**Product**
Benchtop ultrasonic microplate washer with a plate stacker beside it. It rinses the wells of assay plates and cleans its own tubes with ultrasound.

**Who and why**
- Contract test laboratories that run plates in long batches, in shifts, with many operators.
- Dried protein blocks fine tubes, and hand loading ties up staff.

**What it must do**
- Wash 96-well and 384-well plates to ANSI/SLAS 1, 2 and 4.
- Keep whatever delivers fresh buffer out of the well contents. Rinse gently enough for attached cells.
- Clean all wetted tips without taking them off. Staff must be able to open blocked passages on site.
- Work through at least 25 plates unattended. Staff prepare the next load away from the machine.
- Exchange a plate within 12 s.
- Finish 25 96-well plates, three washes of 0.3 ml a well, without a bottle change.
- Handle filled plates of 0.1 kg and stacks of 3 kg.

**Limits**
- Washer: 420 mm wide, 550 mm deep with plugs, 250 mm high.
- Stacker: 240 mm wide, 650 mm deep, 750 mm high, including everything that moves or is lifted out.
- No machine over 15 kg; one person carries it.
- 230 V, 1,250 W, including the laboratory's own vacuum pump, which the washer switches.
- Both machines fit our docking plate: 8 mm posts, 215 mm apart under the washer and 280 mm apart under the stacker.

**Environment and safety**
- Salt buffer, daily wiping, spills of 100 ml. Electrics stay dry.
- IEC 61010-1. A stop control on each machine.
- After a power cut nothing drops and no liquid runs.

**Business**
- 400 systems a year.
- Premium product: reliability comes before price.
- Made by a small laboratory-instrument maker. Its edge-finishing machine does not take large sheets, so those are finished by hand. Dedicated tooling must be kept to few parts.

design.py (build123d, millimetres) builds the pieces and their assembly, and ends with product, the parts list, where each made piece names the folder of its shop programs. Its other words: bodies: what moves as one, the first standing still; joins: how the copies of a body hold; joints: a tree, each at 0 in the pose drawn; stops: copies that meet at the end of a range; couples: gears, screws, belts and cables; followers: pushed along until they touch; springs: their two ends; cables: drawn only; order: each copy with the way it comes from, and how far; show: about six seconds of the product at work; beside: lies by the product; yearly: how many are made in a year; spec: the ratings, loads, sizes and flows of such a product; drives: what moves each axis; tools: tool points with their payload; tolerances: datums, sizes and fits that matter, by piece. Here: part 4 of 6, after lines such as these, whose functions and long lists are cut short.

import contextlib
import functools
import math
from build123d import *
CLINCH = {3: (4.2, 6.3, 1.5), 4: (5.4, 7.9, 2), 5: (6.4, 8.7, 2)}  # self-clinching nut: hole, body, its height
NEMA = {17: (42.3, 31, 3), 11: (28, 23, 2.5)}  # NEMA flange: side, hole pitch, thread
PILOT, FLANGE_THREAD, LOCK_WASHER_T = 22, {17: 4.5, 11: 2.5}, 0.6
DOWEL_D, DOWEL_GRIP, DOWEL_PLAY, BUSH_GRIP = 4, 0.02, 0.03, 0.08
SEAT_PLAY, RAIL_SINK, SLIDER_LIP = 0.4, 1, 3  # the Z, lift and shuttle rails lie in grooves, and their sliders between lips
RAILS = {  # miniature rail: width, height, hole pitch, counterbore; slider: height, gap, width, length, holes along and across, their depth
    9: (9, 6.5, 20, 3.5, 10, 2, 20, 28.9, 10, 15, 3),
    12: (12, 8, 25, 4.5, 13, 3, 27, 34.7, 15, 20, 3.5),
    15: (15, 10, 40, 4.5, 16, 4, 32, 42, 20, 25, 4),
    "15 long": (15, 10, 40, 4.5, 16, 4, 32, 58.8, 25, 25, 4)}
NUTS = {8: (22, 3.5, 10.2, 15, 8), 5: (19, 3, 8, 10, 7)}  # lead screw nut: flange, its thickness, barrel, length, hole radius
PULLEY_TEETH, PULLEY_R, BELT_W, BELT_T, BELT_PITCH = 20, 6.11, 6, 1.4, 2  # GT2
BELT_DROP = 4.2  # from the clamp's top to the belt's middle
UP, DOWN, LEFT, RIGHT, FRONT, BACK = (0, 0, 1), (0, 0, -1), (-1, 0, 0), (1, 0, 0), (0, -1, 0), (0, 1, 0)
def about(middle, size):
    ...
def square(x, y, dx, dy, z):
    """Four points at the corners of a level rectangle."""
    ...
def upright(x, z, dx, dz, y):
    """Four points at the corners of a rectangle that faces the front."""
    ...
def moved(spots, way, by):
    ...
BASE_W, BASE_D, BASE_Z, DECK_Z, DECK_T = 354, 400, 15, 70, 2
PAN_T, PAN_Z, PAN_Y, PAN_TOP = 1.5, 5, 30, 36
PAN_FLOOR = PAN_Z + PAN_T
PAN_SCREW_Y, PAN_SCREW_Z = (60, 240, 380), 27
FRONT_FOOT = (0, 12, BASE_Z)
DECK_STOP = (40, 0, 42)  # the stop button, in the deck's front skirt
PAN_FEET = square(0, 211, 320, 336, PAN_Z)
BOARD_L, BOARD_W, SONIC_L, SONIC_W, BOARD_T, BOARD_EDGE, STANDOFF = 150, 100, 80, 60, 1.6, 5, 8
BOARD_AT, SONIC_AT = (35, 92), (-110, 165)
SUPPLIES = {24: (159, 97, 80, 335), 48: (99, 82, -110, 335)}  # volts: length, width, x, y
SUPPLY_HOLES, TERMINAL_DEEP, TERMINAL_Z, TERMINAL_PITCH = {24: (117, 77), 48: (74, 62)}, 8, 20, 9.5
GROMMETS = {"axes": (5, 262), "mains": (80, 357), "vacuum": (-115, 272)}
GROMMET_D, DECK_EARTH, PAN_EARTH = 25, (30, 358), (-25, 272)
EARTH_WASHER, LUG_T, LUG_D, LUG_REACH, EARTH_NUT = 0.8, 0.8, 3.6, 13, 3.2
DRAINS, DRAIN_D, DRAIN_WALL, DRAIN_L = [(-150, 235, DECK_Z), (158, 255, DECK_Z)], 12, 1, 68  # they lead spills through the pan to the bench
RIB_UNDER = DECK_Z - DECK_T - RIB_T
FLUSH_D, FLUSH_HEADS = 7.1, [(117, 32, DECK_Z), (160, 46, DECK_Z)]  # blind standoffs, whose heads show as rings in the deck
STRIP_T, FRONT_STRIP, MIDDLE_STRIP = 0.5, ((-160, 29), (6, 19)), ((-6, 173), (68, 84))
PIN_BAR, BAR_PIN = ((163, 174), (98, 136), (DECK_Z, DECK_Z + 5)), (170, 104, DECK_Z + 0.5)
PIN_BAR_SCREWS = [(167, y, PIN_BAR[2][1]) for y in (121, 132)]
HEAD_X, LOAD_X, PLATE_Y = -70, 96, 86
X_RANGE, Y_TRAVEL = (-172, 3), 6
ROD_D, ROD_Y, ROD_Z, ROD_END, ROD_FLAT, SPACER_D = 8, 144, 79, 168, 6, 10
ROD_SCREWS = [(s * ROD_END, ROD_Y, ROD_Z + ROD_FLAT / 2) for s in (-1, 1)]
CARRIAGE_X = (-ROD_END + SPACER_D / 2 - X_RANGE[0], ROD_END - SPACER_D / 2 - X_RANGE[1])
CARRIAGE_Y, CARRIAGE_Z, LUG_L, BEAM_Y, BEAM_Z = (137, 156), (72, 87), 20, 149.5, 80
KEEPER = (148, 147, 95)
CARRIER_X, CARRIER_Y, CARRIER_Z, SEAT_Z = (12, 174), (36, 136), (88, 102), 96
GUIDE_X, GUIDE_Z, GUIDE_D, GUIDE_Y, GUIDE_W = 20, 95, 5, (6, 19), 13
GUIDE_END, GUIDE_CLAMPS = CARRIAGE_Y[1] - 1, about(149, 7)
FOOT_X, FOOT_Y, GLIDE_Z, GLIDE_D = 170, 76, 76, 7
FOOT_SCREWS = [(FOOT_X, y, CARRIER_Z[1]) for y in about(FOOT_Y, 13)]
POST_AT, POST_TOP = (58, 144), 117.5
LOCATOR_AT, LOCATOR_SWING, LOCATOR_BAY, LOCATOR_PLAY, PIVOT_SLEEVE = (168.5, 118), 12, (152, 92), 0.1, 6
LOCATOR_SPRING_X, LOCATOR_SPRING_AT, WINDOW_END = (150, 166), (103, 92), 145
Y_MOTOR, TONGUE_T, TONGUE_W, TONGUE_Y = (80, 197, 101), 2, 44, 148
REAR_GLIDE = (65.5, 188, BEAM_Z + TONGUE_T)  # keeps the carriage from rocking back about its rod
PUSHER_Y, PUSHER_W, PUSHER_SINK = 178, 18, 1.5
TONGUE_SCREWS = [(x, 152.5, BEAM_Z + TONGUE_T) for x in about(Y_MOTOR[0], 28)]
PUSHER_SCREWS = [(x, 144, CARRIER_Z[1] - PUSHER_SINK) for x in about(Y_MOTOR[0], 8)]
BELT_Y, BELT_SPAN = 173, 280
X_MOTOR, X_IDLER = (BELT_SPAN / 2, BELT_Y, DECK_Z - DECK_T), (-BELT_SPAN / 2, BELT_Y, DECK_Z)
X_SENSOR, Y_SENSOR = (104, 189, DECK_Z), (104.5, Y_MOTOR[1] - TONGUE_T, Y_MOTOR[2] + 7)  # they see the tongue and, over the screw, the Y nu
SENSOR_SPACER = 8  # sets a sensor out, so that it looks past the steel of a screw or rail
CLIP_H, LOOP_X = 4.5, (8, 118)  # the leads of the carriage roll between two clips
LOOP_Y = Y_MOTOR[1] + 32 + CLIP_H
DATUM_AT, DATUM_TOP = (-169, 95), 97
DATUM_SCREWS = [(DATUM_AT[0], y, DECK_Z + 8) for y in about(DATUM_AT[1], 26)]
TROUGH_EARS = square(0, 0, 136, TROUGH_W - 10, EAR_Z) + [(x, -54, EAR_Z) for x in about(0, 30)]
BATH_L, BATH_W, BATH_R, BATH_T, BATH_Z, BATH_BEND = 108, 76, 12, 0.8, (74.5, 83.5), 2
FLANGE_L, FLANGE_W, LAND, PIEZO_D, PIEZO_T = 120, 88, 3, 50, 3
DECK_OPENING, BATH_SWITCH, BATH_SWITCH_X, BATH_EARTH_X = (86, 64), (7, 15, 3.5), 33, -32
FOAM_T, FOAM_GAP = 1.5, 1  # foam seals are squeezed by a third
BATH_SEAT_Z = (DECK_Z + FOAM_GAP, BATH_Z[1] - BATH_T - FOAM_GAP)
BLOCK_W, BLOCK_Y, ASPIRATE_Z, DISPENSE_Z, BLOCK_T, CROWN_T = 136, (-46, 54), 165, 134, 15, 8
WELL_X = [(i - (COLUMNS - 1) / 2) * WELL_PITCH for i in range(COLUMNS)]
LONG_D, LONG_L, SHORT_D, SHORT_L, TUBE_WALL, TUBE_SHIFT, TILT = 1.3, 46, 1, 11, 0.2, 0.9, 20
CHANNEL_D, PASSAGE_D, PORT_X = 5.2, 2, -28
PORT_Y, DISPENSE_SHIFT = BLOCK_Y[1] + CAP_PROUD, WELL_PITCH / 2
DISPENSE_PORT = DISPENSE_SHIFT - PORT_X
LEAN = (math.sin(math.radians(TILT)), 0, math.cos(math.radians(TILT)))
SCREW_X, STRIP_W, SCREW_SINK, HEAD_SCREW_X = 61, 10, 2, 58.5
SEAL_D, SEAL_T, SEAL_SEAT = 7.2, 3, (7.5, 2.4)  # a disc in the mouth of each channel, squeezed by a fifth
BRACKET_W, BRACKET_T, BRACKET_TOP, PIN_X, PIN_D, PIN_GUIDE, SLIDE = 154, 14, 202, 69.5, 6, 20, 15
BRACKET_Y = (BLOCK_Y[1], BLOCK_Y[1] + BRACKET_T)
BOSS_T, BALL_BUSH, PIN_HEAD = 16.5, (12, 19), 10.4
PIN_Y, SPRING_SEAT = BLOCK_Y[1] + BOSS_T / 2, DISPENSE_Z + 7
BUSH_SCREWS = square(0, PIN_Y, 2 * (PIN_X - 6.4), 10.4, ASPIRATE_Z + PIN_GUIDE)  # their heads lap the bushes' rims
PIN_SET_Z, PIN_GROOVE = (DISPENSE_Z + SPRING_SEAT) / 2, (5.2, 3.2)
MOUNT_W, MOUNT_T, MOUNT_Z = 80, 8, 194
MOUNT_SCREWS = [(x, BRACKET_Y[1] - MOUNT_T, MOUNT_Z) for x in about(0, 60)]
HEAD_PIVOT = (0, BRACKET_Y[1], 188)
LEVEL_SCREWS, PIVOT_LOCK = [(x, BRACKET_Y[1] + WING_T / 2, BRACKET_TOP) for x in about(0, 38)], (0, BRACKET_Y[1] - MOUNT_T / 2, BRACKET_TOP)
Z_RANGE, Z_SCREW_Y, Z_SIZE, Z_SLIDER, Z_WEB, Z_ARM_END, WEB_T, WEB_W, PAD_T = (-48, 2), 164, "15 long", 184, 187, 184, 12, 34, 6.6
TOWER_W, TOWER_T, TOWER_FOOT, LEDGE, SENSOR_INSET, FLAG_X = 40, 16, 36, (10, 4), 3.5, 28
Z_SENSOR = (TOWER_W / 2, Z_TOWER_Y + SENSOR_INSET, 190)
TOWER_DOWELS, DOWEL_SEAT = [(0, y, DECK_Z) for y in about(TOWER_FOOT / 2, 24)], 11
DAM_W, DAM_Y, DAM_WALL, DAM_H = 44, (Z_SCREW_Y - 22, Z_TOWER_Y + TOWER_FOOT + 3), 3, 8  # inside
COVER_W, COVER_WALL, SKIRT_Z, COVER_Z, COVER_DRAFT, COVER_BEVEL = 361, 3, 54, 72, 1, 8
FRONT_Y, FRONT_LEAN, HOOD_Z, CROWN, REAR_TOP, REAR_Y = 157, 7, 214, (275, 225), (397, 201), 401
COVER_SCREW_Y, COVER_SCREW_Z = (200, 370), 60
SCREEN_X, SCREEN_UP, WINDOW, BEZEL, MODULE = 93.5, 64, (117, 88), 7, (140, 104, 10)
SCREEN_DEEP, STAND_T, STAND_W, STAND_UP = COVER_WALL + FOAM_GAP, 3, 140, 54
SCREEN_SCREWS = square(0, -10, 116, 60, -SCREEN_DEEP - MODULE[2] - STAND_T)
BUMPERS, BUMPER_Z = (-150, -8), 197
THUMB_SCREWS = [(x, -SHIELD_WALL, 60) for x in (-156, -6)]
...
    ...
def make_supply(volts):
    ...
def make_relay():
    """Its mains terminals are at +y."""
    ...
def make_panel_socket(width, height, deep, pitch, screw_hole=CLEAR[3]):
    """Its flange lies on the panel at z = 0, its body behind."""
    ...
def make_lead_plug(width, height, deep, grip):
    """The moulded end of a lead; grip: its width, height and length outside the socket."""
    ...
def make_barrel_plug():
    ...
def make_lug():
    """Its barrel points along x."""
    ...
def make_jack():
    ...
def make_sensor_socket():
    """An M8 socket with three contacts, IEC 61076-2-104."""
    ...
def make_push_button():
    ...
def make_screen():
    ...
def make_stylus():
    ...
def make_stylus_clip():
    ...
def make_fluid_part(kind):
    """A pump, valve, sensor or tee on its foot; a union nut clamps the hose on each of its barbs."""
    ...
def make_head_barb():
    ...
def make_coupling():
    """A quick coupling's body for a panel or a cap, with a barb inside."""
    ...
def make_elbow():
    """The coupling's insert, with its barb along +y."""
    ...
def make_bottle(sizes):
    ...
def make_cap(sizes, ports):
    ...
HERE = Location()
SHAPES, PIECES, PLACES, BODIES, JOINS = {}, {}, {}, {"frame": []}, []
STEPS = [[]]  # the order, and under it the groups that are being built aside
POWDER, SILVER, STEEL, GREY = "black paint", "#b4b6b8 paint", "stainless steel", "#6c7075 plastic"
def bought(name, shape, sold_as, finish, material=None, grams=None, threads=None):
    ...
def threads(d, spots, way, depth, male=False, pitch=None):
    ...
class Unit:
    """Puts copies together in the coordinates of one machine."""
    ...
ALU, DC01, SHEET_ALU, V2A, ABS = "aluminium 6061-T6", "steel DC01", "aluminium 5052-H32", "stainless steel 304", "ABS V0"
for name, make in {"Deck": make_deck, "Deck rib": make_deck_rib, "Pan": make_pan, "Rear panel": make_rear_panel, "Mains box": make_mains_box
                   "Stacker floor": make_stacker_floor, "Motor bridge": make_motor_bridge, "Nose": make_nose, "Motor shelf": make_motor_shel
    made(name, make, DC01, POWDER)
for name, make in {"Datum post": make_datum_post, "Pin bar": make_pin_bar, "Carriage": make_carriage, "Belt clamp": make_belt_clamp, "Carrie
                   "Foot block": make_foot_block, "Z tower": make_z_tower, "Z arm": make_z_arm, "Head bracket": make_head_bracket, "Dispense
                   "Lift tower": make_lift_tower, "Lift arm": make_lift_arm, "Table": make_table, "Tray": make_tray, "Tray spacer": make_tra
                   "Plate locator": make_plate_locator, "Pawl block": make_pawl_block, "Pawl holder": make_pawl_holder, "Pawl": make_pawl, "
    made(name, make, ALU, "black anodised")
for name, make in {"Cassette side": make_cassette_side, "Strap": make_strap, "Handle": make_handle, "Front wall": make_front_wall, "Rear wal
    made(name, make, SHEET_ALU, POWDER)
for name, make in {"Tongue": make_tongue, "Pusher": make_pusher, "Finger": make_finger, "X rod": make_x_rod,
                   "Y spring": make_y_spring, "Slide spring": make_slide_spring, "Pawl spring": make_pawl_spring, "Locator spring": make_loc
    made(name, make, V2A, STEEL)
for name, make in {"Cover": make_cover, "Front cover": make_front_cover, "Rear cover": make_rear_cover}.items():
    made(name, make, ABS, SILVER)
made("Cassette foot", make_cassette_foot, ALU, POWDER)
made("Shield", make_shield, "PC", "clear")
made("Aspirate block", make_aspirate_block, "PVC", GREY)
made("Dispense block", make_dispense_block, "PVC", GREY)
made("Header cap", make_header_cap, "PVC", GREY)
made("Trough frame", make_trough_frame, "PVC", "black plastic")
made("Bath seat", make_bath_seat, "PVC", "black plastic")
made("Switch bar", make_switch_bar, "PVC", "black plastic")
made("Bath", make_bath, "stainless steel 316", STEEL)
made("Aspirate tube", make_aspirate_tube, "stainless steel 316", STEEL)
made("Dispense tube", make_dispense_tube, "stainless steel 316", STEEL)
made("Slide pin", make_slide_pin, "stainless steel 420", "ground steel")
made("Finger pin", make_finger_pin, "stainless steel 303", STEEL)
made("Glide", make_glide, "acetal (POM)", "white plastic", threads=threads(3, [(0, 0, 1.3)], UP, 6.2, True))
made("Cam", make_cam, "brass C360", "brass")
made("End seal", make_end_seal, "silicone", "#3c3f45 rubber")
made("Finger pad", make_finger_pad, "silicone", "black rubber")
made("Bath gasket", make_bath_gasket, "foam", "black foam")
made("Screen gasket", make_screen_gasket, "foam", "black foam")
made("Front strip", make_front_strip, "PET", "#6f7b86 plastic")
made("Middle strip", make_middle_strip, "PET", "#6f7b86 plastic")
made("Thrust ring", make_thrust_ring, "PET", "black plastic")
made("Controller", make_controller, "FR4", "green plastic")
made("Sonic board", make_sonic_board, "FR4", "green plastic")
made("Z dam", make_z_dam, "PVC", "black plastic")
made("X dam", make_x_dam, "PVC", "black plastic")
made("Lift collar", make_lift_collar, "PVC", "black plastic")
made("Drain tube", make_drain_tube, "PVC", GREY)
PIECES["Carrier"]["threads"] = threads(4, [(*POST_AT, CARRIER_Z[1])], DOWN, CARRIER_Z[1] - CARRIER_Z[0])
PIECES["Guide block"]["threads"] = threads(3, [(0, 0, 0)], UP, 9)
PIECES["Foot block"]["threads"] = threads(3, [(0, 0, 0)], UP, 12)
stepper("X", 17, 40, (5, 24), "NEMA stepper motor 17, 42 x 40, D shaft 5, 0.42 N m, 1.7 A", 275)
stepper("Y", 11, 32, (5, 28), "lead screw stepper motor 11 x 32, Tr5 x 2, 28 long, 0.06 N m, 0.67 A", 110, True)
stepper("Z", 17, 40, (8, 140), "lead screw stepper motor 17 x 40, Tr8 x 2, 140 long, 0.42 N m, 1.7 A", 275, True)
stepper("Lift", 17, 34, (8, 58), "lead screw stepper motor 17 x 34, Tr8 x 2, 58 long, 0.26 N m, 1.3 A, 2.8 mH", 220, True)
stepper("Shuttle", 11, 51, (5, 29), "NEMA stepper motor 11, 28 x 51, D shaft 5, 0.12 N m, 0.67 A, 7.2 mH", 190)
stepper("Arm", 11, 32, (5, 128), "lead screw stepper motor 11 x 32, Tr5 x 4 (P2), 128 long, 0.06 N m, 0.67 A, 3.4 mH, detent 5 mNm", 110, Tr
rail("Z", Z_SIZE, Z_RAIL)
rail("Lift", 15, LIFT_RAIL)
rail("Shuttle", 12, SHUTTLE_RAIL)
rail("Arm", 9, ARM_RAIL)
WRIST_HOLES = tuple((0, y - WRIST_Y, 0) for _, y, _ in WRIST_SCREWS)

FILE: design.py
for name, (d, length, shaft, reach), holes, sold_as, grams in (
        ("Cam", (12, CAM_MOTOR_L, 3, 10), (), "planetary gear motor 12 x 26, 24 V 0.1 A, 60 rpm, 0.08 N m, with index sensor", 16),
        ("Wrist", (WRIST_D, 36, 4, GRIP_Z[1] - WRIST_FACE), WRIST_HOLES, "geared stepper motor 16 x 36, 1:100, 0.15 N m, 0.25 A, two M2 in its face, with home sensor", 38)):
    bought(f"{name} motor", (make_round_motor, d, length, shaft, holes), sold_as, STEEL, "steel", grams, threads(2, holes, DOWN, 5))
    bought(f"{name} motor shaft", (make_shaft, shaft, reach, 9), sold_as, "ground steel", "steel", 1)
ACTUATOR = "captive linear stepper actuator 20 x 48, stroke 6, 15 N, 0.25 A, with home sensor"
bought("Grip actuator", make_actuator, ACTUATOR, STEEL, "steel", 45)
bought("Grip actuator rod", make_actuator_rod, ACTUATOR, STEEL, V2A, 3, threads(3, [(0, 0, GRIP_GAP)], DOWN, 7))
bought("Pulley", (make_pulley, 5, 7), "flanged timing pulley GT2 with one set screw, 20 teeth for a 6 mm belt, bore 5", "aluminium", "aluminium 6061", 6, threads(3, [(2.5, 0, 8)], RIGHT, 5.5))
IDLER, IDLER_L = "idler pulley GT2, 20 teeth, 6 mm belt, on ball bearings, with sleeve bore 4", 11
bought("Idler pulley", (make_pulley, 8.1, 0), IDLER, "aluminium", "aluminium 6061", 4)
bought("Idler sleeve", (make_ring, 4.1, 8, IDLER_L), IDLER, "ground steel", V2A, 3)
bought("Idler spacer", (make_ring, 4.3, 8, 3), "spacer sleeve 4.3 x 8 x 3", STEEL, V2A, 1)
bought("X belt", (make_belt, BELT_SPAN), "timing belt round-tooth 2 mm, 6 wide, endless, 600 long, 300 teeth", "black rubber", "rubber", 5)
bought("Shuttle belt", (make_belt, SHUTTLE_MOTOR[1] - SHUTTLE_IDLER[1]), "timing belt round-tooth 2 mm, 6 wide, endless, 680 long, 340 teeth", "black rubber", "rubber", 5)
bought("X bush", (make_ring, ROD_D + 0.05, ROD_D + 2 + BUSH_GRIP, LUG_L), "polymer plain bush 8 x 10 x 20", "#d8c878 plastic", "acetal (POM)", 1)
bought("Y bush", (make_ring, GUIDE_D + 0.05, GUIDE_D + 3 + BUSH_GRIP, 10), "polymer plain bush 5 x 8 x 10", "#d8c878 plastic", "acetal (POM)", 0.3)
bought("Slide bush", make_ball_bush, "linear ball bush 6 x 12 x 19, stainless, sealed, 206 N", "ground steel", "stainless steel 420", 8)
bought("Wrist bush", (make_ring, WRIST_D + 0.05, WRIST_D + 2 + BUSH_GRIP, FORK_Z[0] - GRIP_Z[0]), "polymer plain bush 16 x 18 x 12", "#d8c878 plastic", "acetal (POM)", 1)
bought("Pivot sleeve", (make_ring, 4.2, PIVOT_SLEEVE, CARRIER_Z[1] - SEAT_Z), "spacer sleeve 4.2 x 6 x 6", STEEL, V2A, 0.7)
bought("Sensor spacer", (make_ring, 3.2, 6, SENSOR_SPACER), "aluminium round spacer M3 x 8, plain, outside 6", "aluminium", "aluminium", 0.4)
bought("Y rod", (make_ring, 0, GUIDE_D, GUIDE_END - GUIDE_Y[0]), "ground stainless guide shaft 5 h6 x 149", "ground steel", "stainless steel 420", 23)
bought("Rod spacer", (make_ring, 4.3, SPACER_D, ROD_Z - ROD_FLAT / 2 - DECK_Z), "spacer sleeve 4.3 x 10 x 6", STEEL, V2A, 3)
bought("Stop sleeve", (make_ring, 5.2, 7, Y_SPRING[2] - Y_TRAVEL), "spacer sleeve 5.2 x 7 x 11", STEEL, V2A, 1.5)
bought("Dowel", (make_ring, 0, DOWEL_D, 16), "ISO2338 4x16", STEEL)
bought("Short dowel", (make_ring, 0, DOWEL_D, 10), "ISO2338 4x10", STEEL)
bought("Pawl pin", (make_ring, 0, DOWEL_D, PAWL_PIN_L), f"ISO2338 4x{PAWL_PIN_L}", STEEL)
bought("Nut M3", (make_hex, 3, 5.5, 2.4), "ISO4032 M3", STEEL)
bought("Nut M4", (make_hex, 4, 7, EARTH_NUT), "ISO4032 M4", STEEL)
bought("Washer M5", (make_ring, 5.3, 10, 1), "ISO7089 M5", STEEL)
bought("Thin nut", (make_hex, 5, 8, 2.5), "ISO4035 M5", STEEL)
for d in (3, 4):
    bought(f"Clinch nut M{d}", (make_clinch_nut, d), f"CLINCH M{d}", "zinc steel")
for d in (3, 5):  # type SP, for stainless sheet to 90 HRB
    bought(f"Hardened clinch nut M{d}", (make_clinch_nut, d), f"CLINCH M{d}", STEEL, "hardened stainless steel A286")
bought("Small lock washer", (make_ring, 3.2, 6, LOCK_WASHER_T), "serrated lock washer DIN 6798 A 3.2", STEEL, V2A, 0.1)
bought("Spring washer", (make_ring, 2.6, 5.1, LOCK_WASHER_T), "spring lock washer M2.5, DIN 127 B, 2.6 x 5.1 x 0.6", STEEL, V2A, 0.1)

bought("Rear glide", make_nylon_tip_screw, "set screw with nylon tip M5 x 12, socket 2.5", "blackened steel", "steel", 1.2, threads(5, [(0, 0, 1.2)], UP, 10.8, True))
bought("Cable clip", (make_cable_clip, CLIP_H), "self-adhesive cable clip for 7 mm, nylon", "white plastic", "PA6", 0.4)
bought("Harness clip", (make_cable_clip, HARNESS_H), "self-adhesive cable clip for 12 mm, nylon", "white plastic", "PA6", 0.6)
bought("Jack nut", (make_hex, 8, 11, 2), "panel nut M8 x 1", STEEL, "brass", 1, threads(8, [(0, 0, 0)], UP, 2, pitch=1))
bought("Coupling nut", (make_hex, 12, 17, 4), "panel nut M12 x 1", "light grey plastic", "PP", 1, threads(12, [(0, 0, 0)], UP, 4, pitch=1))
bought("Handle washer", (make_ring, 3.2, 7, WASHER_T), "NYLON M3", "black plastic")
bought("Handle stud", (make_ring, 0, 3, 10), "STUD M3x10", STEEL)
bought("Lock nut", (make_hex, 3, 5.5, 4), "ISO10511 M3", STEEL)
bought("Lock washer", (make_ring, 4.3, 8, EARTH_WASHER), "serrated lock washer DIN 6798 A 4.3", STEEL, V2A, 0.2)
bought("Earth lug", make_lug, "bare crimp ring terminal M4 for the earth wire, 1.5 mm2", "zinc steel", "copper", 0.7)
bought("Cord plug", (make_lead_plug, 23.24, 15.04, 19, (32, 22, 55)), "mains cord set 10 A: IEC C13 connector, moulded on with strain relief", "black plastic", "PVC", 30)
bought("Power plug", make_barrel_plug, "24 V adapter lead: barrel plug 5.5 x 2.1, moulded on with strain relief", "black plastic", "PVC", 4)
bought("Small grommet", (make_grommet, LEAD_HOLE_D, 6, 2), "rubber grommet for an 8 mm hole, bore 6, 2 mm panel", "black rubber", "rubber", 0.3)
bought("Standoff", (make_ring, 3, 4.2, STANDOFF), "STANDOFF M3x8", STEEL)
bought("Blind standoff", make_blind_standoff, "blind self-clinching standoff M4 x 8, flush head", POWDER, "steel", 2)
bought("Cover post", (make_hex, 3, 5.5, 50), "brass spacer post M3 x 50, bored through and tapped at both ends", "brass", "brass", 9, threads(3, [(0, 0, 0)], UP, 8) + threads(3, [(0, 0, 50)], DOWN, 8))
bought("Tapping screw", make_tapping_screw, "TAPPING 3.9x13", STEEL)
bought("Knurled screw", (make_knurled_screw, BLOCK_T, 9, 20, 3), f"knurled socket screw M4 x 20, head {BLOCK_T} x 9, stainless", STEEL, "stainless steel 303", 15, threads(4, [(0, 0, 0)], DOWN, 20, True))
bought("Thumb screw", (make_knurled_screw, 17, 7, 8, 0), "thumb screw M4 x 8 with black plastic head 17 x 7", "black plastic", "PA6", 3, threads(4, [(0, 0, 0)], DOWN, 8, True))
bought("Front foot", (make_foot, 20, BASE_Z, True), "rubber foot 20 x 15, screw hole M4, 9 kg", "black rubber", "rubber", 5)
bought("Pan foot", (make_foot, 20, PAN_Z), "FOOT 20x5", "black rubber")
bought("Stacker foot", (make_foot, 20, BODY_Z[0]), "FOOT 20x8", "black rubber")
bought("Bumper", (make_foot, 12, 4), "FOOT 12x4", "black rubber")
bought("Grommet", (make_grommet, GROMMET_D, 19, 8), "rubber cable bush for a 25 mm hole, bore 19, 2 mm panel, with a collar 8 high against spills", "black rubber", "rubber", 4)
for name, looks in (("End", LEFT), ("Top", UP)):
    bought(f"{name} sensor", (make_sensor, looks), f"reflective optical sensor 5 V, range 10, lens in its {name.lower()}, 16 x 7 x 7, with 3-pin plug", "black plastic", "PBT-GF30", 2)
bought("Ball unit", make_ball_unit, "ball transfer unit 12, ball 8, stud M4", STEEL, V2A, 7, threads(4, [(0, 0, 0)], DOWN, 5, True))
bought("Piezo disc", (make_ring, 0, PIEZO_D, PIEZO_T), "piezoceramic ultrasonic transducer disc 50 x 3, 50 kHz, 35 W", "#d8d4c4 plastic", "ceramic", 45)
bought("Thermal switch", make_thermal_switch, "miniature bimetal thermal switch 55 C, opens when hot, 2 A, insulated, 15 x 7 x 3.5", "white plastic", "PBT-GF30", 1)
bought("Supply 24 V", (make_supply, 24), "enclosed power supply 24 V 150 W, 6.5 A, 159 x 97 x 30, with terminal cover", "aluminium", "aluminium", 480, threads(3, square(0, 0, *SUPPLY_HOLES[24], 0), UP, 2))
bought("Supply 48 V", (make_supply, 48), "enclosed power supply 48 V 50 W, 1.1 A, 99 x 82 x 30, with terminal cover", "aluminium", "aluminium", 230, threads(3, square(0, 0, *SUPPLY_HOLES[48], 0), UP, 2))
bought("Pump relay", make_relay, "panel solid state relay 230 V 25 A, control 24 V, 60 x 45 x 23", "white plastic", "PBT-GF30 V0", 103)
bought("Mains inlet", (make_panel_socket, 27.2, 47.2, 24, 40), "mains entry module IEC C14 with two-pole switch and 10 A fuse, flange screws 40 apart", "black plastic", "PA6 V0", 35)
bought("Pump outlet", (make_panel_socket, 32.2, 24.2, 22, 40), "IEC appliance outlet F, 10 A, screwed", "black plastic", "PA6 V0", 16)
bought("Serial port", (make_panel_socket, 18.6, 10.7, 10, 25, 3), "D-sub panel socket, 9 pins, with M3 threads in its flange", STEEL, "steel", 7, threads(3, [(x, 0, 0) for x in about(0, 25)], UP, 3))
bought("Jack", make_jack, "JACK 5.5x2.1", "black plastic")
bought("Level socket", make_sensor_socket, "circular connector M8 A, 3 pins, panel, front mount, 60 V, 3 A", "nickel", "brass", 6, threads(10, [(0, 0, 0)], DOWN, 12, True, 0.75))
bought("Socket nut", (make_hex, 10, 12, 2.5), "panel nut M10 x 0.75, 12 across flats", "nickel", "brass", 1, threads(10, [(0, 0, 0)], UP, 2.5, pitch=0.75))
bought("Stop button", make_push_button, "miniature latching push button, normally closed, red, M7 x 0.75, 24 V 0.5 A", "red plastic", "PA6", 3, threads(7, [(0, 0, 0)], DOWN, 8, True, 0.75))
bought("Button nut", (make_hex, 7, 9, 2), "panel nut M7 x 0.75, 9 across flats", STEEL, "brass", 0.5, threads(7, [(0, 0, 0)], UP, 2, pitch=0.75))
bought("Touchscreen", make_screen, "5.7 inch colour resistive touchscreen module with processor, 24 V 6 W", "#6a8fd8 plastic", "glass", 290, threads(3, level(SCREEN_SCREWS, -MODULE[2]), UP, 5))
bought("Stylus", make_stylus, "touchscreen stylus 6 x 112", "light grey plastic", "ABS", 3)
bought("Stylus clip", make_stylus_clip, "self-adhesive pen clip for 5 mm", "grey plastic", "PVC", 2)
bought("Dispense pump", (make_fluid_part, "pump"), "magnet-drive gear pump, PPS, 2 l/min, with relief valve 1 bar and stepper motor 24 V 1.5 A, hose 6 with clamping nuts", "dark grey paint", "PPS-GF40", 750)
bought("Flow sensor", (make_fluid_part, "flow"), "in-line fluid and flow sensor 5 V, hose 6 with clamping nuts", "white plastic", "PP", 30)
bought("Hose tee", (make_fluid_part, "branch"), "hose tee 6 with clamping nuts and screw tab", "white plastic", "PP", 6)
bought("Solenoid valve", (make_fluid_part, "vacuum"), "media-separated solenoid valve 2/2, closed at rest, 24 V 6 W, hose 6 with clamping nuts", "black plastic", "PPS-GF40", 170)
bought("Valve block", (make_fluid_part, "dispense"), "two media-separated solenoid valves 2/2 in series, one with a bleed orifice, closed at rest, 24 V 6 W, hose 6 with clamping nuts", "black plastic", "PPS-GF40", 340)
bought("Vacuum switch", (make_fluid_part, "switch"), "vacuum switch 5 V, hose 6 with clamping nut", "black plastic", "PBT-GF30", 25)
bought("Head barb", make_head_barb, "hose barb fitting M8, long stem, hose 6 mm with clamping nut, PP, with face seal", "white plastic", "PP", 3, threads(8, [(0, 0, 0)], DOWN, 7, True))
bought("Coupling", make_coupling, "quick coupling body, panel mount M12 x 1, hose 6, PP, with strainer and sealing lip", "#a8aaa8 plastic", "PP", 9, threads(12, [(0, 0, 0)], DOWN, 9, True, 1))
bought("Elbow", make_elbow, "quick coupling insert, elbow, hose 8, PP", "#a8aaa8 plastic", "PP", 6)
for name, sizes, ports, plastic, duty, colour, grams in (("Supply", SUPPLY, ((0, 0),), "HDPE", "", "black plastic", (170, 25)),
                                                         ("Waste", WASTE, tuple(WASTE_PORTS), "PP", ", heavy wall, rated for full vacuum", "#f6f4ec plastic", (480, 90))):
    neck, lip, low, top = sizes[4], sizes[6], sizes[8], sizes[9]
    bought(f"{name} bottle", (make_bottle, sizes), f"{name.lower()} bottle 4 l, {plastic}{duty}", "#f1f1e8 plastic", plastic, grams[0], threads(neck, [(0, 0, low)], UP, lip - low, True, 4))
    bought(f"{name} cap", (make_cap, sizes, ports), f"ported screw cap {sizes[7]}, PP, with liner", colour, "PP", grams[1], threads(neck, [(0, 0, low)], UP, lip - low, pitch=4))

washer, stacker, bottles = Unit(HERE), Unit(STACKER), Unit(HERE)


def clinch(unit, nuts, thick, body="frame", sheet=None):
    """Presses nuts into the far face of a sheet, as a rule the one that was put last. Stainless sheet takes hardened ones."""
    sheet = sheet or unit.copies[-1]
    nut = "Hardened clinch nut" if PIECES[sheet.rsplit("-", 1)[0]]["material"] == V2A else "Clinch nut"
    for d, spots, way in nuts:
        unit.put(f"{nut} M{d}", [facing(p, tuple(-Vector(way))) for p in moved(spots, way, thick)], body, way, 3, (sheet, "press"))


def washered(unit, name, thick, screw, spots, way, body="frame", sunk=0):
    """Screws (kind, thread, length), each on a washer; sunk: how deep they lie among other pieces."""
    back = tuple(-Vector(way))
    unit.put(name, [facing(p, way) for p in spots], body, back, 3 + sunk)
    unit.screw(*screw, moved(spots, back, thick), way, body, sunk=sunk)


def belt_drive(unit, axis, base, motor, idler, top, plate, turn):
    """A motor under a plate, its pulley, the idler and the belt, whose clamp hangs from a face at the height top."""
    size, middle, low = 17 if axis == "X" else 11, top - BELT_DROP, axis.lower()
    unit.step(unit.stand(f"{axis} motor", Pos(motor), base) + unit.stand(f"{axis} motor shaft", Pos(motor), f"{low} pulley"), DOWN)
    if size == 17:
        unit.screw("Button", 3, 6, level(flange_holes(size, motor), plate), DOWN, base)
    else:
        washered(unit, "Spring washer", LOCK_WASHER_T, ("Cap", 2.5, 10), level(flange_holes(size, motor), plate - MOTOR_SINK), DOWN, base)
    unit.put("Pulley", Pos(*motor[:2], middle), f"{low} pulley")
    unit.screw("Set", 3, 5, [(motor[0] + 7, motor[1], middle + 8)], LEFT, f"{low} pulley")
    raised = 3 * (size == 11)
    if raised:
        unit.put("Idler spacer", Pos(idler), base)
    unit.step(unit.stand("Idler sleeve", Pos(*idler[:2], plate + raised), base) + unit.stand("Idler pulley", Pos(*idler[:2], middle), f"{low} idler"))
    unit.screw("Button", 4, 20 if raised else 16, level([idler], plate + raised + IDLER_L), DOWN, base)
    unit.put(f"{axis} belt", Pos((motor[0] + idler[0]) / 2, (motor[1] + idler[1]) / 2, middle) * Rot(0, 0, turn), base, in_place="wound")  # slipped over the flanges


def belt_clamp(unit, place, body):
    unit.put("Belt clamp", place, body)
    unit.screw("Set", 3, 4, placed(place, [(x, -PULLEY_R - BELT_T - 4, z) for x, _, z in CLAMP_SETS]), tuple(Plane(place).y_dir), body)


def screw_motor(unit, axis, base, carried, place, nut, way, travel):
    unit.step(unit.stand(f"{axis} motor", place, base) + unit.stand(f"{axis} lead screw", place, f"{axis.lower()} screw") + unit.stand(f"{axis} nut", nut, carried), way, travel)


def profile_rail(unit, axis, size, span, place, at, base, carried, length, every=1):
    """A rail along the place's x with its slider, which is pushed aside for the screws that it covers."""
    up, along = tuple(Plane(place).z_dir), Plane(place).x_dir
    unit.step(unit.stand(f"{axis} rail", place, base) + unit.stand(f"{axis} slider", place * Pos(at, 0, 0), carried), up, 30)
    holes, reach = rail_holes(size, span)[::every], RAILS[size][7] / 2 + 3
    for x in holes:
        shift = next((s for s in (x - at - reach, x - at + reach) if span[0] + reach - 3 <= at + s <= span[1] - reach + 3), 0) * (abs(x - at) < reach)
        aside = {"aside": {f"{axis} slider-1": unit.way(tuple(along * shift))}} if shift else {}
        unit.screw("Cap", 3, length, placed(place, [(x, 0, RAILS[size][1] - RAILS[size][3])]), tuple(-Vector(up)), base, **aside)


def home_sensor(unit, name, spot, way, lens, body="frame", comes=None, spaced=False):
    back, out = tuple(-Vector(way)), SENSOR_SPACER * spaced
    if spaced:
        unit.put("Sensor spacer", facing(spot, back), body, comes or way, 15)
    unit.put(name, Plane(origin=moved([spot], way, out)[0], z_dir=way, x_dir=-Vector(lens)).location, body, comes or way, 15)
    unit.screw("Button", 3, 8 + out, moved([spot], way, out + 3), back, body)


def panel_socket(unit, name, middle, pitch, y, thick):
    unit.put(name, Plane(origin=(middle[0], y, middle[1]), x_dir=LEFT, z_dir=BACK).location, way=BACK, travel=30)
    if "threads" in PIECES[name]:
        return unit.screw("Cap", 3, 5, pair(middle, pitch, y - thick), BACK)
    unit.screw("Button", 3, 8, pair(middle, pitch, y + 3), FRONT)
    unit.put("Nut M3", [facing(p, BACK) for p in pair(middle, pitch, y - thick)], way=FRONT, travel=5)


def panel_fitting(unit, name, nut, middle, y, thick):
    unit.put(name, facing((middle[0], y, middle[1]), FRONT), way=BACK, travel=25)
    unit.put(nut, facing((middle[0], y - thick, middle[1]), BACK), way=FRONT, travel=20)


def board_on(unit, name, holes, way, place, sheet):
    """A board on four standoffs that are pressed into a sheet; holes: on its far face."""
    unit.put("Standoff", [facing(p, tuple(-Vector(way))) for p in holes], way=tuple(-Vector(way)), travel=10, join=(sheet, "press"))
    unit.put(name, place, way=way, travel=20)
    unit.screw("Button", 3, 6, moved(holes, way, STANDOFF + BOARD_T), tuple(-Vector(way)))


def lug_seat(n):
    """How far above its sheet the nth lug of an earth stud lies."""
    return EARTH_WASHER + n * (LUG_T + EARTH_WASHER + EARTH_NUT)


def earth_stud(spot, way, thick, lugs):
    """A screw through a masked spot of a sheet, and a lock washer that bites it. The lugs point the ways given, and each has a lock washer and a nut of its own."""
    washer.screw("Button", 4, 5 + 5 * len(lugs), [spot], way)
    stack = [("Lock washer", 0, lugs[0])]
    for n, along in enumerate(lugs):
        stack += [(name, lug_seat(n) + high, along) for name, high in (("Earth lug", 0), ("Lock washer", LUG_T), ("Nut M4", LUG_T + EARTH_WASHER))]
    for name, high, along in stack:
        washer.put(name, Plane(origin=moved([spot], way, thick + high)[0], x_dir=along, z_dir=way).location, way=way, travel=20)


def plug_in(unit, name, middle, y, socket):
    unit.put(name, Plane(origin=(middle[0], y, middle[1]), x_dir=LEFT, z_dir=BACK).location, way=BACK, travel=25, join=(socket, "press"))


def manifold_ends(name, z, shift, body):
    middle = z + BLOCK_T / 2
    washer.put("Header cap", HEAD * Plane(origin=(shift, PORT_Y, middle), x_dir=LEFT if shift else RIGHT, z_dir=BACK).location, body, BACK, 12, (f"{name}-1", "glue"))
    washer.put("End seal", [HEAD * facing((x + shift, BLOCK_Y[0] + SEAL_SEAT[1], middle), BACK) for x in WELL_X], body, FRONT, 10)
    washer.put("End strip", HEAD * Pos(0, BLOCK_Y[0], middle) * Rot(90, 0, 0), body, FRONT, 10)
    washer.put("Knurled screw", [HEAD * facing((x, BLOCK_Y[0] - STRIP_W, middle), BACK) for x in about(0, 2 * SCREW_X)], body, FRONT, 25)


def manifold_bracket(name, z, port, screw_x, body):
    middle = z + BLOCK_T / 2
    washer.put(name, HEAD, body, BACK, 20)
    washer.screw("Cap", 4, 20, placed(HEAD, [(x, BRACKET_Y[1] - SCREW_SINK, middle) for x in about(0, 2 * screw_x)]), FRONT, body)
    washer.put("Head barb", HEAD * facing((port, PORT_Y, middle), FRONT), body, BACK, 25)


def plan_deck():
    put, screw = washer.put, washer.screw
    put("Deck")
    put("Deck rib", way=DOWN, join=("Deck-1", "weld"))
    clinch(washer, DECK_NUTS, DECK_T, sheet="Deck-1")
    put("Blind standoff", [Pos(p) for p in FLUSH_HEADS], travel=10, join=("Deck-1", "press"))
    for name, (x, y) in (("Front strip", FRONT_STRIP), ("Middle strip", MIDDLE_STRIP)):
        put(name, Pos(sum(x) / 2, sum(y) / 2, DECK_Z), join=("Deck-1", "glue"))
    put("Front strip", Pos(REAR_GLIDE[0] + sum(X_RANGE) / 2, REAR_GLIDE[1], DECK_Z), join=("Deck-1", "glue"))  # for the rear glide
    put("Grommet", [Pos(x, y, DECK_Z) for x, y in GROMMETS.values()], travel=10, join=("Deck-1", "snap"))
    put("Z dam", HEAD, travel=10, join=("Deck-1", "glue"))
    put("X dam", Pos(*X_MOTOR[:2], DECK_Z), travel=10, join=("Deck-1", "glue"))
    put("Drain tube", [Pos(p) for p in DRAINS], travel=DRAIN_L + 2, join=("Deck-1", "glue"))
    put("Stop button", facing(DECK_STOP, BACK), way=FRONT, travel=22)
    put("Button nut", facing(moved([DECK_STOP], BACK, DECK_T)[0], FRONT), way=BACK, travel=20)
    earth_stud((*DECK_EARTH, DECK_Z - DECK_T), UP, DECK_T, [RIGHT])
    with washer.group("bath seat"):
        put("Bath seat", HEAD * Pos(0, 0, BATH_SEAT_Z[0]))
        put("Bath gasket", HEAD * Pos(0, 0, BATH_SEAT_Z[0] - FOAM_T), way=DOWN, join=("Bath seat-1", "glue"))
        put("Bath gasket", HEAD * Pos(0, 0, BATH_SEAT_Z[1]), join=("Bath seat-1", "glue"))
    with washer.group("trough"):
        put("Trough frame", HEAD)
        put("Bath", HEAD, way=DOWN, join=("Trough frame-1", "glue"))
        put("Piezo disc", HEAD * Pos(0, 0, BATH_Z[0] - BATH_T - PIEZO_T), way=DOWN, join=("Bath-1", "glue"))
        put("Thermal switch", HEAD * Pos(BATH_SWITCH_X, 0, BATH_Z[0] - BATH_T), way=DOWN, join=("Bath-1", "glue"))
    screw("Button", 3, 10, placed(HEAD, TROUGH_EARS), DOWN, finish="blackened steel")
    put("Datum post", Pos(*DATUM_AT, DECK_Z))
    screw("Button", 3, 12, DATUM_SCREWS, DOWN, finish="blackened steel")
    with washer.group("pin bar"):
        put("Pin bar")
        put("Dowel", Pos(BAR_PIN), travel=8, join=("Pin bar-1", "press"))
    screw("Button", 3, 10, PIN_BAR_SCREWS, DOWN)


def plan_carrier():
    put, screw = washer.put, washer.screw
    home_sensor(washer, "Top sensor", X_SENSOR, UP, LEFT)
    belt_drive(washer, "X", "frame", X_MOTOR, X_IDLER, BEAM_Z, DECK_Z, 0)
    belt_clamp(washer, X_CLAMP, "carriage")
    put("Rod spacer", [Pos(*p[:2], DECK_Z) for p in ROD_SCREWS])
    with washer.group("carriage on its rod"):
        put("Carriage", body="carriage")
        for x, way in zip(CARRIAGE_X, (RIGHT, LEFT)):
            put("X bush", facing((x, ROD_Y, ROD_Z), tuple(-Vector(way))), "carriage", tuple(-Vector(way)), 25, ("Carriage-1", "press"))
        screw("Cap", 4, 12, [(*KEEPER[:2], ROD_Z + 4.8 + 12)], DOWN, "carriage")
        put("X rod", Pos(0, ROD_Y, ROD_Z), way=LEFT, travel=200)
    screw("Cap", 4, 16, ROD_SCREWS, DOWN)
    with washer.group("tongue"):
        put("Tongue", body="carriage")
        clinch(washer, TONGUE_NUTS, TONGUE_T, "carriage")
        put("Rear glide", Pos(*REAR_GLIDE[:2], DECK_Z + STRIP_T), "carriage", travel=13)  # set to touch its strip, then locked
        put("Thin nut", facing((*REAR_GLIDE[:2], BEAM_Z - CLINCH[5][2]), UP), "carriage", DOWN, 9)
    screw("Button", 3, 8, TONGUE_SCREWS + level(placed(X_CLAMP, CLAMP_HOLES), BEAM_Z + TONGUE_T), DOWN, "carriage")
    x, y, z = Y_MOTOR
    screw_motor(washer, "Y", "carriage", "carrier", facing(Y_MOTOR, BACK), Plane(origin=(x, PUSHER_Y, z), x_dir=UP, z_dir=FRONT).location, BACK, 40)
    washered(washer, "Spring washer", LOCK_WASHER_T, ("Cap", 2.5, 5), upright(x, z, NEMA[11][1], NEMA[11][1], y - TONGUE_T), BACK, "carriage")
    home_sensor(washer, "End sensor", Y_SENSOR, FRONT, LEFT, "carriage", RIGHT, spaced=True)
    put("Cable clip", Plane(origin=(x, LOOP_Y - CLIP_H, z), x_dir=RIGHT, z_dir=BACK).location, "carriage", BACK, 5, ("Y motor-1", "glue"))
    put("Cable clip", Pos(LOOP_X[0], LOOP_Y, DECK_Z), travel=5, join=("Deck-1", "glue"))
    with washer.group("pusher", FRONT, 15):
        put("Pusher", body="carrier")
        clinch(washer, PUSHER_NUTS, TONGUE_T, "carrier")
    screw("Button", 3, 5, [(x, PUSHER_Y - TONGUE_T, h) for h in about(z, 2 * NUTS[5][4])], BACK, "carrier")
    put("Y rod", facing((GUIDE_X, GUIDE_Y[0], GUIDE_Z), FRONT), "carriage", FRONT, 30)
    clamp_top = GUIDE_Z + GUIDE_D / 2 + 5
    screw("Button", 3, 5, [(GUIDE_X, y, clamp_top) for y in GUIDE_CLAMPS], DOWN, "carriage")
    with washer.group("carrier", FRONT, 200):
        put("Carrier", body="carrier")
        for y, way in zip(CARRIER_Y, (FRONT, BACK)):
            put("Y bush", facing((GUIDE_X, y, GUIDE_Z), way), "carrier", way, 15, ("Carrier-1", "press"))
        put("Foot block", Pos(FOOT_X, FOOT_Y, GLIDE_Z), "carrier", DOWN)
        screw("Button", 3, 20, FOOT_SCREWS, DOWN, "carrier")
        put("Glide", Pos(FOOT_X, FOOT_Y, GLIDE_Z), "carrier", DOWN)
        put("Nut M4", Pos(*POST_AT, CARRIER_Z[1]), "carrier")
        screw("Cap", 4, 20, [(*POST_AT, POST_TOP - 4)], DOWN, "carrier")
        put("Locator spring", facing((LOCATOR_SPRING_X[0], *LOCATOR_SPRING_AT), LEFT), "carrier", RIGHT, 26)
        STEPS[-1].append({"put": washer.stand("Plate locator", Pos(LOCATOR_AT), "locator"), "path": [[1.5, 0, 0], [0, 0, 25]]})
        put("Pivot sleeve", Pos(*LOCATOR_AT, SEAT_Z), "carrier", travel=10)
        screw("Button", 4, 12, [(*LOCATOR_AT, CARRIER_Z[1])], DOWN, "carrier", "blackened steel")
    screw("Button", 3, 16, PUSHER_SCREWS, DOWN, "carrier")
    put("Stop sleeve", facing((GUIDE_X, GUIDE_Y[1], GUIDE_Z), FRONT), "carriage", FRONT, 40, ("Y rod-1", "glue"))
    put("Y spring", facing((GUIDE_X, GUIDE_Y[1], GUIDE_Z), FRONT), "carriage", FRONT, 40)
    with washer.group("front guide", FRONT, 40):
        put("Guide block", Pos(GUIDE_X, sum(GUIDE_Y) / 2, GLIDE_Z), "carriage")
        put("Glide", Pos(GUIDE_X, sum(GUIDE_Y) / 2, GLIDE_Z), "carriage", DOWN)
    screw("Button", 3, 5, [(GUIDE_X, sum(GUIDE_Y) / 2, clamp_top)], DOWN, "carriage")

def plan_z_stage():
    put, screw, (low, high) = washer.put, washer.screw, about(Z_WEB, WEB_T)
    with washer.group("tower"):
        put("Z tower", Z_TOWER)
        profile_rail(washer, "Z", Z_SIZE, Z_RAIL, Z_TOWER * Plane(origin=(0, 0, 0), x_dir=UP, z_dir=FRONT).location, Z_SLIDER, "frame", "head", 12)
        home_sensor(washer, "End sensor", placed(HEAD, [Z_SENSOR])[0], RIGHT, FRONT)
        put("Dowel", [Z_TOWER * facing(p, UP) for p in moved(TOWER_DOWELS, UP, DOWEL_SEAT)], way=DOWN, travel=12, join=("Z tower-1", "press"))
    screw("Cap", 5, 12, placed(Z_TOWER, tower_holes(TOWER_FOOT, RIB_UNDER)), UP)
    put("Z arm", HEAD, "head", FRONT)
    screw("Cap", 3, 10, placed(HEAD, upright(0, Z_SLIDER, RAILS[Z_SIZE][9], RAILS[Z_SIZE][8], Z_ARM_END - PAD_T)), BACK, "head")
    screw_motor(washer, "Z", "frame", "head", Pos(Z_MOTOR), Pos(*Z_MOTOR[:2], low), DOWN, 150)
    washered(washer, "Small lock washer", LOCK_WASHER_T, ("Button", 3, 10), level(flange_holes(17, Z_MOTOR), DECK_Z), DOWN, sunk=3 * DAM_H)
    screw("Cap", 3, 16, [(x, Z_MOTOR[1], high) for x in about(HEAD_X, 2 * NUTS[8][4])], DOWN, "head")
    put("Dowel", HEAD * facing(moved([HEAD_PIVOT], FRONT, MOUNT_T)[0], FRONT), "head", FRONT, 20, ("Z arm-1", "press"))


def plan_services():
    put, screw = washer.put, washer.screw
    for key, name in (("pump", "Dispense pump"), ("flow", "Flow sensor"), ("dispense", "Valve block"), ("vacuum", "Solenoid valve"), ("branch", "Hose tee"), ("switch", "Vacuum switch")):
        put(name, fluid_place(key))
        screw("Button", 3, 8, fluid_holes(key, DECK_Z + 3), DOWN)
    with washer.group("rear panel", BACK):
        put("Rear panel")
        for name, middle, pitch in (("Pump outlet", OUTLET, 40), ("Mains inlet", INLET, 40), ("Serial port", SERIAL, 25)):
            panel_socket(washer, name, middle, pitch, PANEL_Y, PANEL_T)
        for middle in COUPLINGS.values():
            panel_fitting(washer, "Coupling", "Coupling nut", middle, PANEL_Y, PANEL_T)
        panel_fitting(washer, "Level socket", "Socket nut", LEVEL_SOCKET, PANEL_Y, PANEL_T)
        for (x, z), lugs in ((EARTH, [RIGHT]), (BOX_BOND, [UP]), (BONDS, 3 * [RIGHT])):
            earth_stud((x, PANEL_Y, z), FRONT, PANEL_T, lugs)
    screw("Button", 4, 6, PANEL_SCREWS, DOWN)
    with washer.group("mains box", UP, 100):
        put("Mains box")
        earth_stud(BOX_EARTH, RIGHT, BOX_T, [BACK])
    screw("Button", 4, 6, BOX_SCREWS, DOWN)
    normal = tuple(Plane(SCREEN).z_dir)
    with washer.group("screen"):
        put("Screen stand")
        put("Touchscreen", SCREEN * Pos(0, 0, -SCREEN_DEEP), way=normal)
        washered(washer, "Small lock washer", LOCK_WASHER_T, ("Button", 3, 8), placed(SCREEN, SCREEN_SCREWS), normal)
        put("Screen gasket", SCREEN * Pos(0, 0, -SCREEN_DEEP), way=normal, join=("Touchscreen-1", "glue"))
    screw("Button", 4, 8, STAND_SCREWS, DOWN)
    with washer.group("pan", DOWN):  # it is plugged up while it lies 150 below the deck; the leads' loops fold in as it closes
        put("Pan")
        clinch(washer, PAN_NUTS, PAN_T)
        board_on(washer, "Controller", board_holes(BOARD_AT, BOARD_L, BOARD_W, PAN_Z), UP, Pos(*BOARD_AT, PAN_Z + STANDOFF), "Pan-1")
        board_on(washer, "Sonic board", board_holes(SONIC_AT, SONIC_L, SONIC_W, PAN_Z), UP, Pos(*SONIC_AT, PAN_Z + STANDOFF), "Pan-1")
        for volts in SUPPLIES:
            put(f"Supply {volts} V", supply_place(volts))
            washered(washer, "Small lock washer", LOCK_WASHER_T, ("Button", 3, 4), supply_holes(volts, PAN_Z), UP)  # they may enter 2 deep only
        earth_stud((*PAN_EARTH, PAN_Z), UP, PAN_T, [RIGHT, BACK, BACK])
        put("Pump relay", Pos(*RELAY_AT, PAN_FLOOR))
        washered(washer, "Lock washer", EARTH_WASHER, ("Button", 4, 8), moved(RELAY_SCREWS, UP, 3), DOWN)
        put("Pan foot", [Pos(p) for p in PAN_FEET], way=DOWN, travel=10, join=("Pan-1", "glue"))
        put("Front foot", Pos(FRONT_FOOT), way=DOWN, travel=10)
        put("Nut M4", Pos(*FRONT_FOOT[:2], BASE_Z + PAN_T))
        screw("Button", 4, 12, level([FRONT_FOOT], BASE_Z - 5), UP)
    for spots, way in side_screws(BASE_W / 2, PAN_SCREW_Y, PAN_SCREW_Z):
        screw("Button", 3, 6, spots, way, finish="blackened steel")


def plan_head():
    put, screw = washer.put, washer.screw
    pins = [HEAD * Pos(x, PIN_Y, 0) for x in about(0, 2 * PIN_X)]
    with washer.group("head", FRONT, 200):
        put("Aspirate block", HEAD, "head")
        put("Aspirate tube", [HEAD * Pos(p) for p in LONG_TUBES], "head", DOWN, 8, ("Aspirate block-1", "glue"))  # a gauge plate holds their tips level and on the grid while they cure
        manifold_ends("Aspirate block", ASPIRATE_Z, 0, "head")
        manifold_bracket("Head bracket", ASPIRATE_Z, PORT_X, HEAD_SCREW_X, "head")
        put("Slide bush", [p * Pos(0, 0, ASPIRATE_Z + PIN_GUIDE - BALL_BUSH[1]) for p in pins], "head", UP, 25)
        screw("Button", 3, 5, placed(HEAD, BUSH_SCREWS), DOWN, "head")
        with washer.group("dispense manifold", DOWN, 50):
            put("Dispense block", HEAD, "dispenser")
            put("Dispense tube", [HEAD * Pos(p) * Rot(0, TILT, 0) for p in SHORT_TUBES], "dispenser", tuple(-Vector(LEAN)), 8, ("Dispense block-1", "glue"))
            manifold_ends("Dispense block", DISPENSE_Z, DISPENSE_SHIFT, "dispenser")
            manifold_bracket("Dispense bracket", DISPENSE_Z, DISPENSE_PORT, SCREW_X, "dispenser")
            put("Slide spring", [p * Pos(0, 0, SPRING_SEAT) for p in pins], "dispenser", UP, 12)
        put("Slide pin", [p * Pos(0, 0, DISPENSE_Z) for p in pins], "dispenser")
        for side in (-1, 1):
            screw("Set", 3, 4, placed(HEAD, [(side * (PIN_X + PIN_GROOVE[0] / 2 + 4), PIN_Y, PIN_SET_Z)]), (-side, 0, 0), "dispenser")
    screw("Set", 3, 8, placed(HEAD, level(LEVEL_SCREWS, Z_WEB + WEB_T / 2 + 8)), DOWN, "head")  # set until both end columns of tubes touch a flat plate in the carrier
    screw("Button", 3, 10, placed(HEAD, level([PIVOT_LOCK], HEAD_PIVOT[2] + DOWEL_D / 2 + 10)), DOWN, "head")
    washered(washer, "Washer M5", 1, ("Cap", 5, 16), placed(HEAD, MOUNT_SCREWS), BACK, "head")


def plan_covers():
    put, lean = washer.put, math.tan(math.radians(COVER_DRAFT))
    with washer.group("cover", UP, 200):
        put("Cover")
        face = tuple(Plane(Rot(90 - FRONT_LEAN, 0, 0)).z_dir)
        put("Bumper", [facing((x, front_y(BUMPER_Z), BUMPER_Z), face) for x in BUMPERS], way=face, travel=10, join=("Cover-1", "glue"))
        clip = Pos(COVER_W / 2 - (140 - SKIRT_Z) * lean, 365, 140) * Rot(0, -COVER_DRAFT, 0) * Pos(5.5, 0, 0)
        put("Stylus clip", clip, way=RIGHT, travel=10, join=("Cover-1", "glue"))
        put("Stylus", clip, way=tuple(Plane(clip).z_dir), travel=90, join=("Stylus clip-1", "rests"))
    for spots, way in side_screws(COVER_W / 2 - 0.05, COVER_SCREW_Y, COVER_SCREW_Z):
        washer.screw("Button", 4, 8, spots, way, finish="blackened steel")
    put("Shield", way=FRONT, travel=200)
    put("Thumb screw", [facing(p, BACK) for p in THUMB_SCREWS], way=FRONT, travel=12)
    for n, (x, z) in enumerate(COUPLINGS.values(), 1):
        put("Elbow", Plane(origin=(x, PANEL_Y, z), x_dir=DOWN, z_dir=BACK).location, way=BACK, travel=20, join=(f"Coupling-{n}", "press"))
    plug_in(washer, "Cord plug", CORD_AT, PANEL_Y, "Mains inlet-1")


def plan_lift():
    put, screw, (low, high) = stacker.put, stacker.screw, about(LIFT_SLIDER, WEB_T)
    motor = (0, LIFT_Y, BRIDGE_Z - BODY_T)
    put("Stacker floor")
    clinch(stacker, FLOOR_NUTS, BODY_T)
    put("Stacker foot", [Pos(p) for p in STACKER_FEET], way=DOWN, travel=10, join=("Stacker floor-1", "glue"))
    with stacker.group("lift drive"):
        put("Motor bridge")
        put("Lift collar", Pos(0, LIFT_Y, BRIDGE_Z), travel=10, join=("Motor bridge-1", "glue"))
        screw_motor(stacker, "Lift", "frame", "table", Pos(motor), Pos(0, LIFT_Y, low) * Rot(0, 0, 90), DOWN, 70)
        screw("Button", 3, 6, level(flange_holes(17, motor), BRIDGE_Z), DOWN)
    screw("Button", 4, 6, BRIDGE_SCREWS, DOWN)
    with stacker.group("lift tower"):
        put("Lift tower", LIFT_TOWER)
        profile_rail(stacker, "Lift", 15, LIFT_RAIL, LIFT_TOWER * Plane(origin=(0, 0, 0), x_dir=UP, z_dir=FRONT).location, LIFT_SLIDER, "frame", "table", 12)
        home_sensor(stacker, "End sensor", LIFT_SENSOR, BACK, RIGHT)
        put("Dowel", [LIFT_TOWER * facing(p, UP) for p in moved(LIFT_DOWELS, UP, DOWEL_SEAT)], way=DOWN, travel=12, join=("Lift tower-1", "press"))
        put("Lift arm", body="table", way=RIGHT)
        screw("Cap", 3, 10, [(LIFT_FACE + PAD_T, y, z) for y in about(LIFT_Y, RAILS[15][9]) for z in about(LIFT_SLIDER, RAILS[15][8])], LEFT, "table")
    screw("Cap", 5, 10, placed(LIFT_TOWER, tower_holes(TOWER_T, BODY_Z[0])), UP)
    screw("Cap", 3, 16, [(0, y, high) for y in about(LIFT_Y, 2 * NUTS[8][4])], DOWN, "table")
    put("Dowel", [facing(p, UP) for p in TABLE_DOWELS], "table", travel=10, join=("Lift arm-1", "press"))
    with stacker.group("shuttle drive"):
        put("Table", body="table")
        belt_drive(stacker, "Shuttle", "table", SHUTTLE_MOTOR, SHUTTLE_IDLER, TRAY_PAD, TABLE_Z[1], 90)
        belt_clamp(stacker, SHUTTLE_CLAMP, "shuttle")
        profile_rail(stacker, "Shuttle", 12, SHUTTLE_RAIL, Pos(0, 0, TABLE_Z[1] - RAIL_SINK) * Rot(0, 0, 90), SHUTTLE_Y, "table", "shuttle", 10, 2)
        screw("Cap", 5, 8, SHUTTLE_STOPS, DOWN, "table")
        home_sensor(stacker, "Top sensor", SHUTTLE_SENSOR, UP, BACK, "table")
    screw("Button", 4, 16, TABLE_SCREWS, DOWN, "table")


def plan_cam(place, n):
    put, screw = stacker.put, stacker.screw
    ahead, out = Plane(place).y_dir, Plane(place).x_dir
    end = math.copysign(1, ahead.Y * (sum(CASSETTE_Y) / 2 - place.position.Y))  # the motor lies in the end that faces the other cassette
    shaft = place * Plane(origin=(CAM[0], end * (PAWL_W / 2 + 1), CAM[1]), x_dir=RIGHT, z_dir=(0, -end, 0)).location
    with stacker.group(f"pawl block {n}"):
        put("Pawl block", place)
        with stacker.group(f"cam drive {n}", tuple(ahead * end), 50):
            stacker.step(stacker.stand("Cam motor", shaft) + stacker.stand("Cam motor shaft", shaft, f"cam {n}"))
            put("Cam", shaft * Pos(THROW, 0, 10), f"cam {n}", tuple(ahead * -end), 12)
            screw("Set", 2.5, 4, placed(shaft, [(5, 0, 6)]), tuple(-out), f"cam {n}")
        screw("Set", 3, 3, placed(place, [(CAM[0] + 9, end * MOTOR_GRIP, CAM[1])]), tuple(-out))
    screw("Button", 4, 8, level(placed(place, PAWL_SCREWS), BODY_Z[1] - BODY_T), UP)


def plan_pawl(place, n):
    put, ahead, inward = stacker.put, Plane(place).y_dir, tuple(-Plane(place).x_dir)
    with stacker.group(f"pawl holder {n}", DOWN, 20):
        holder, = put("Pawl holder", place)
        put("Pawl spring", place * facing((PAWL_SPRING_X[0], 0, PAWL_SPRING_Z), LEFT), way=inward, travel=25)
        put("Pawl", place, f"pawl {n}", inward, 30)
        for side in (-1, 1):
            put("Pawl pin", place * facing((PIVOT[0], side * HOLDER_L / 2, PIVOT[1]), (0, side, 0)), way=tuple(ahead * side), travel=PAWL_PIN_L + 2, join=(holder, "press"))
    stacker.screw("Button", 3, 10, placed(place, HOLDER_SCREWS), inward)


def plan_gripper():
    put, screw, (left, right) = stacker.put, stacker.screw, GRIP_X
    wrist = Pos(ARM_X, WRIST_Y, WRIST_FACE)
    put("Thrust ring", Pos(ARM_X, WRIST_Y, BOOM_Z[1]), "arm", travel=10, join=("Arm-1", "glue"))
    with stacker.group("gripper", FRONT, 45):
        put("Gripper", body="gripper")
        put("Wrist bush", Pos(ARM_X, WRIST_Y, GRIP_Z[0]), "gripper", DOWN, 15, ("Gripper-1", "press"))  # runs on the motor's case
        actuator = facing((left, GRIP_MID, GRIP_RODS[0]), RIGHT)
        stacker.step(stacker.stand("Grip actuator", actuator, "gripper") + stacker.stand("Grip actuator rod", actuator, "finger"), LEFT)
        screw("Set", 3, 4, [(left + 15, GRIP_MID, GRIP_RODS[0] + 14)], DOWN, "gripper")
        screw("Button", 3, 5, GRIP_SCREWS, DOWN, "gripper")
        put("Finger pin", facing((left - GRIP_GAP, GRIP_MID, GRIP_RODS[1]), RIGHT), "finger", LEFT)
        for x, turn, way, body in ((right, 0, RIGHT, "gripper"), (left - GRIP_GAP, 180, LEFT, "finger")):
            finger, = put("Finger", Pos(x, GRIP_MID, 0) * Rot(0, 0, turn), body, way, 20)
            inward, pad = tuple(-Vector(way)), (x + way[0] * FINGER_JOG, GRIP_MID, FINGER_Z[0] + FINGER_PAD[1] / 2 + 0.5)
            put("Finger pad", Plane(origin=pad, x_dir=BACK, z_dir=inward).location, body, inward, 5, (finger, "glue"))
            screw("Button", 3, 6, moved([(x, GRIP_MID, z) for z in GRIP_RODS], way, FINGER_T), tuple(-Vector(way)), body)
    stacker.step(stacker.stand("Wrist motor", wrist, "arm") + stacker.stand("Wrist motor shaft", wrist, "gripper"), DOWN, 45)
    screw("Cap", 2, 8, WRIST_SCREWS, DOWN, "arm")
    screw("Set", 3, 6, [(ARM_X + 7.5, WRIST_Y, (FORK_Z[1] + GRIP_Z[1]) / 2)], LEFT, "gripper")
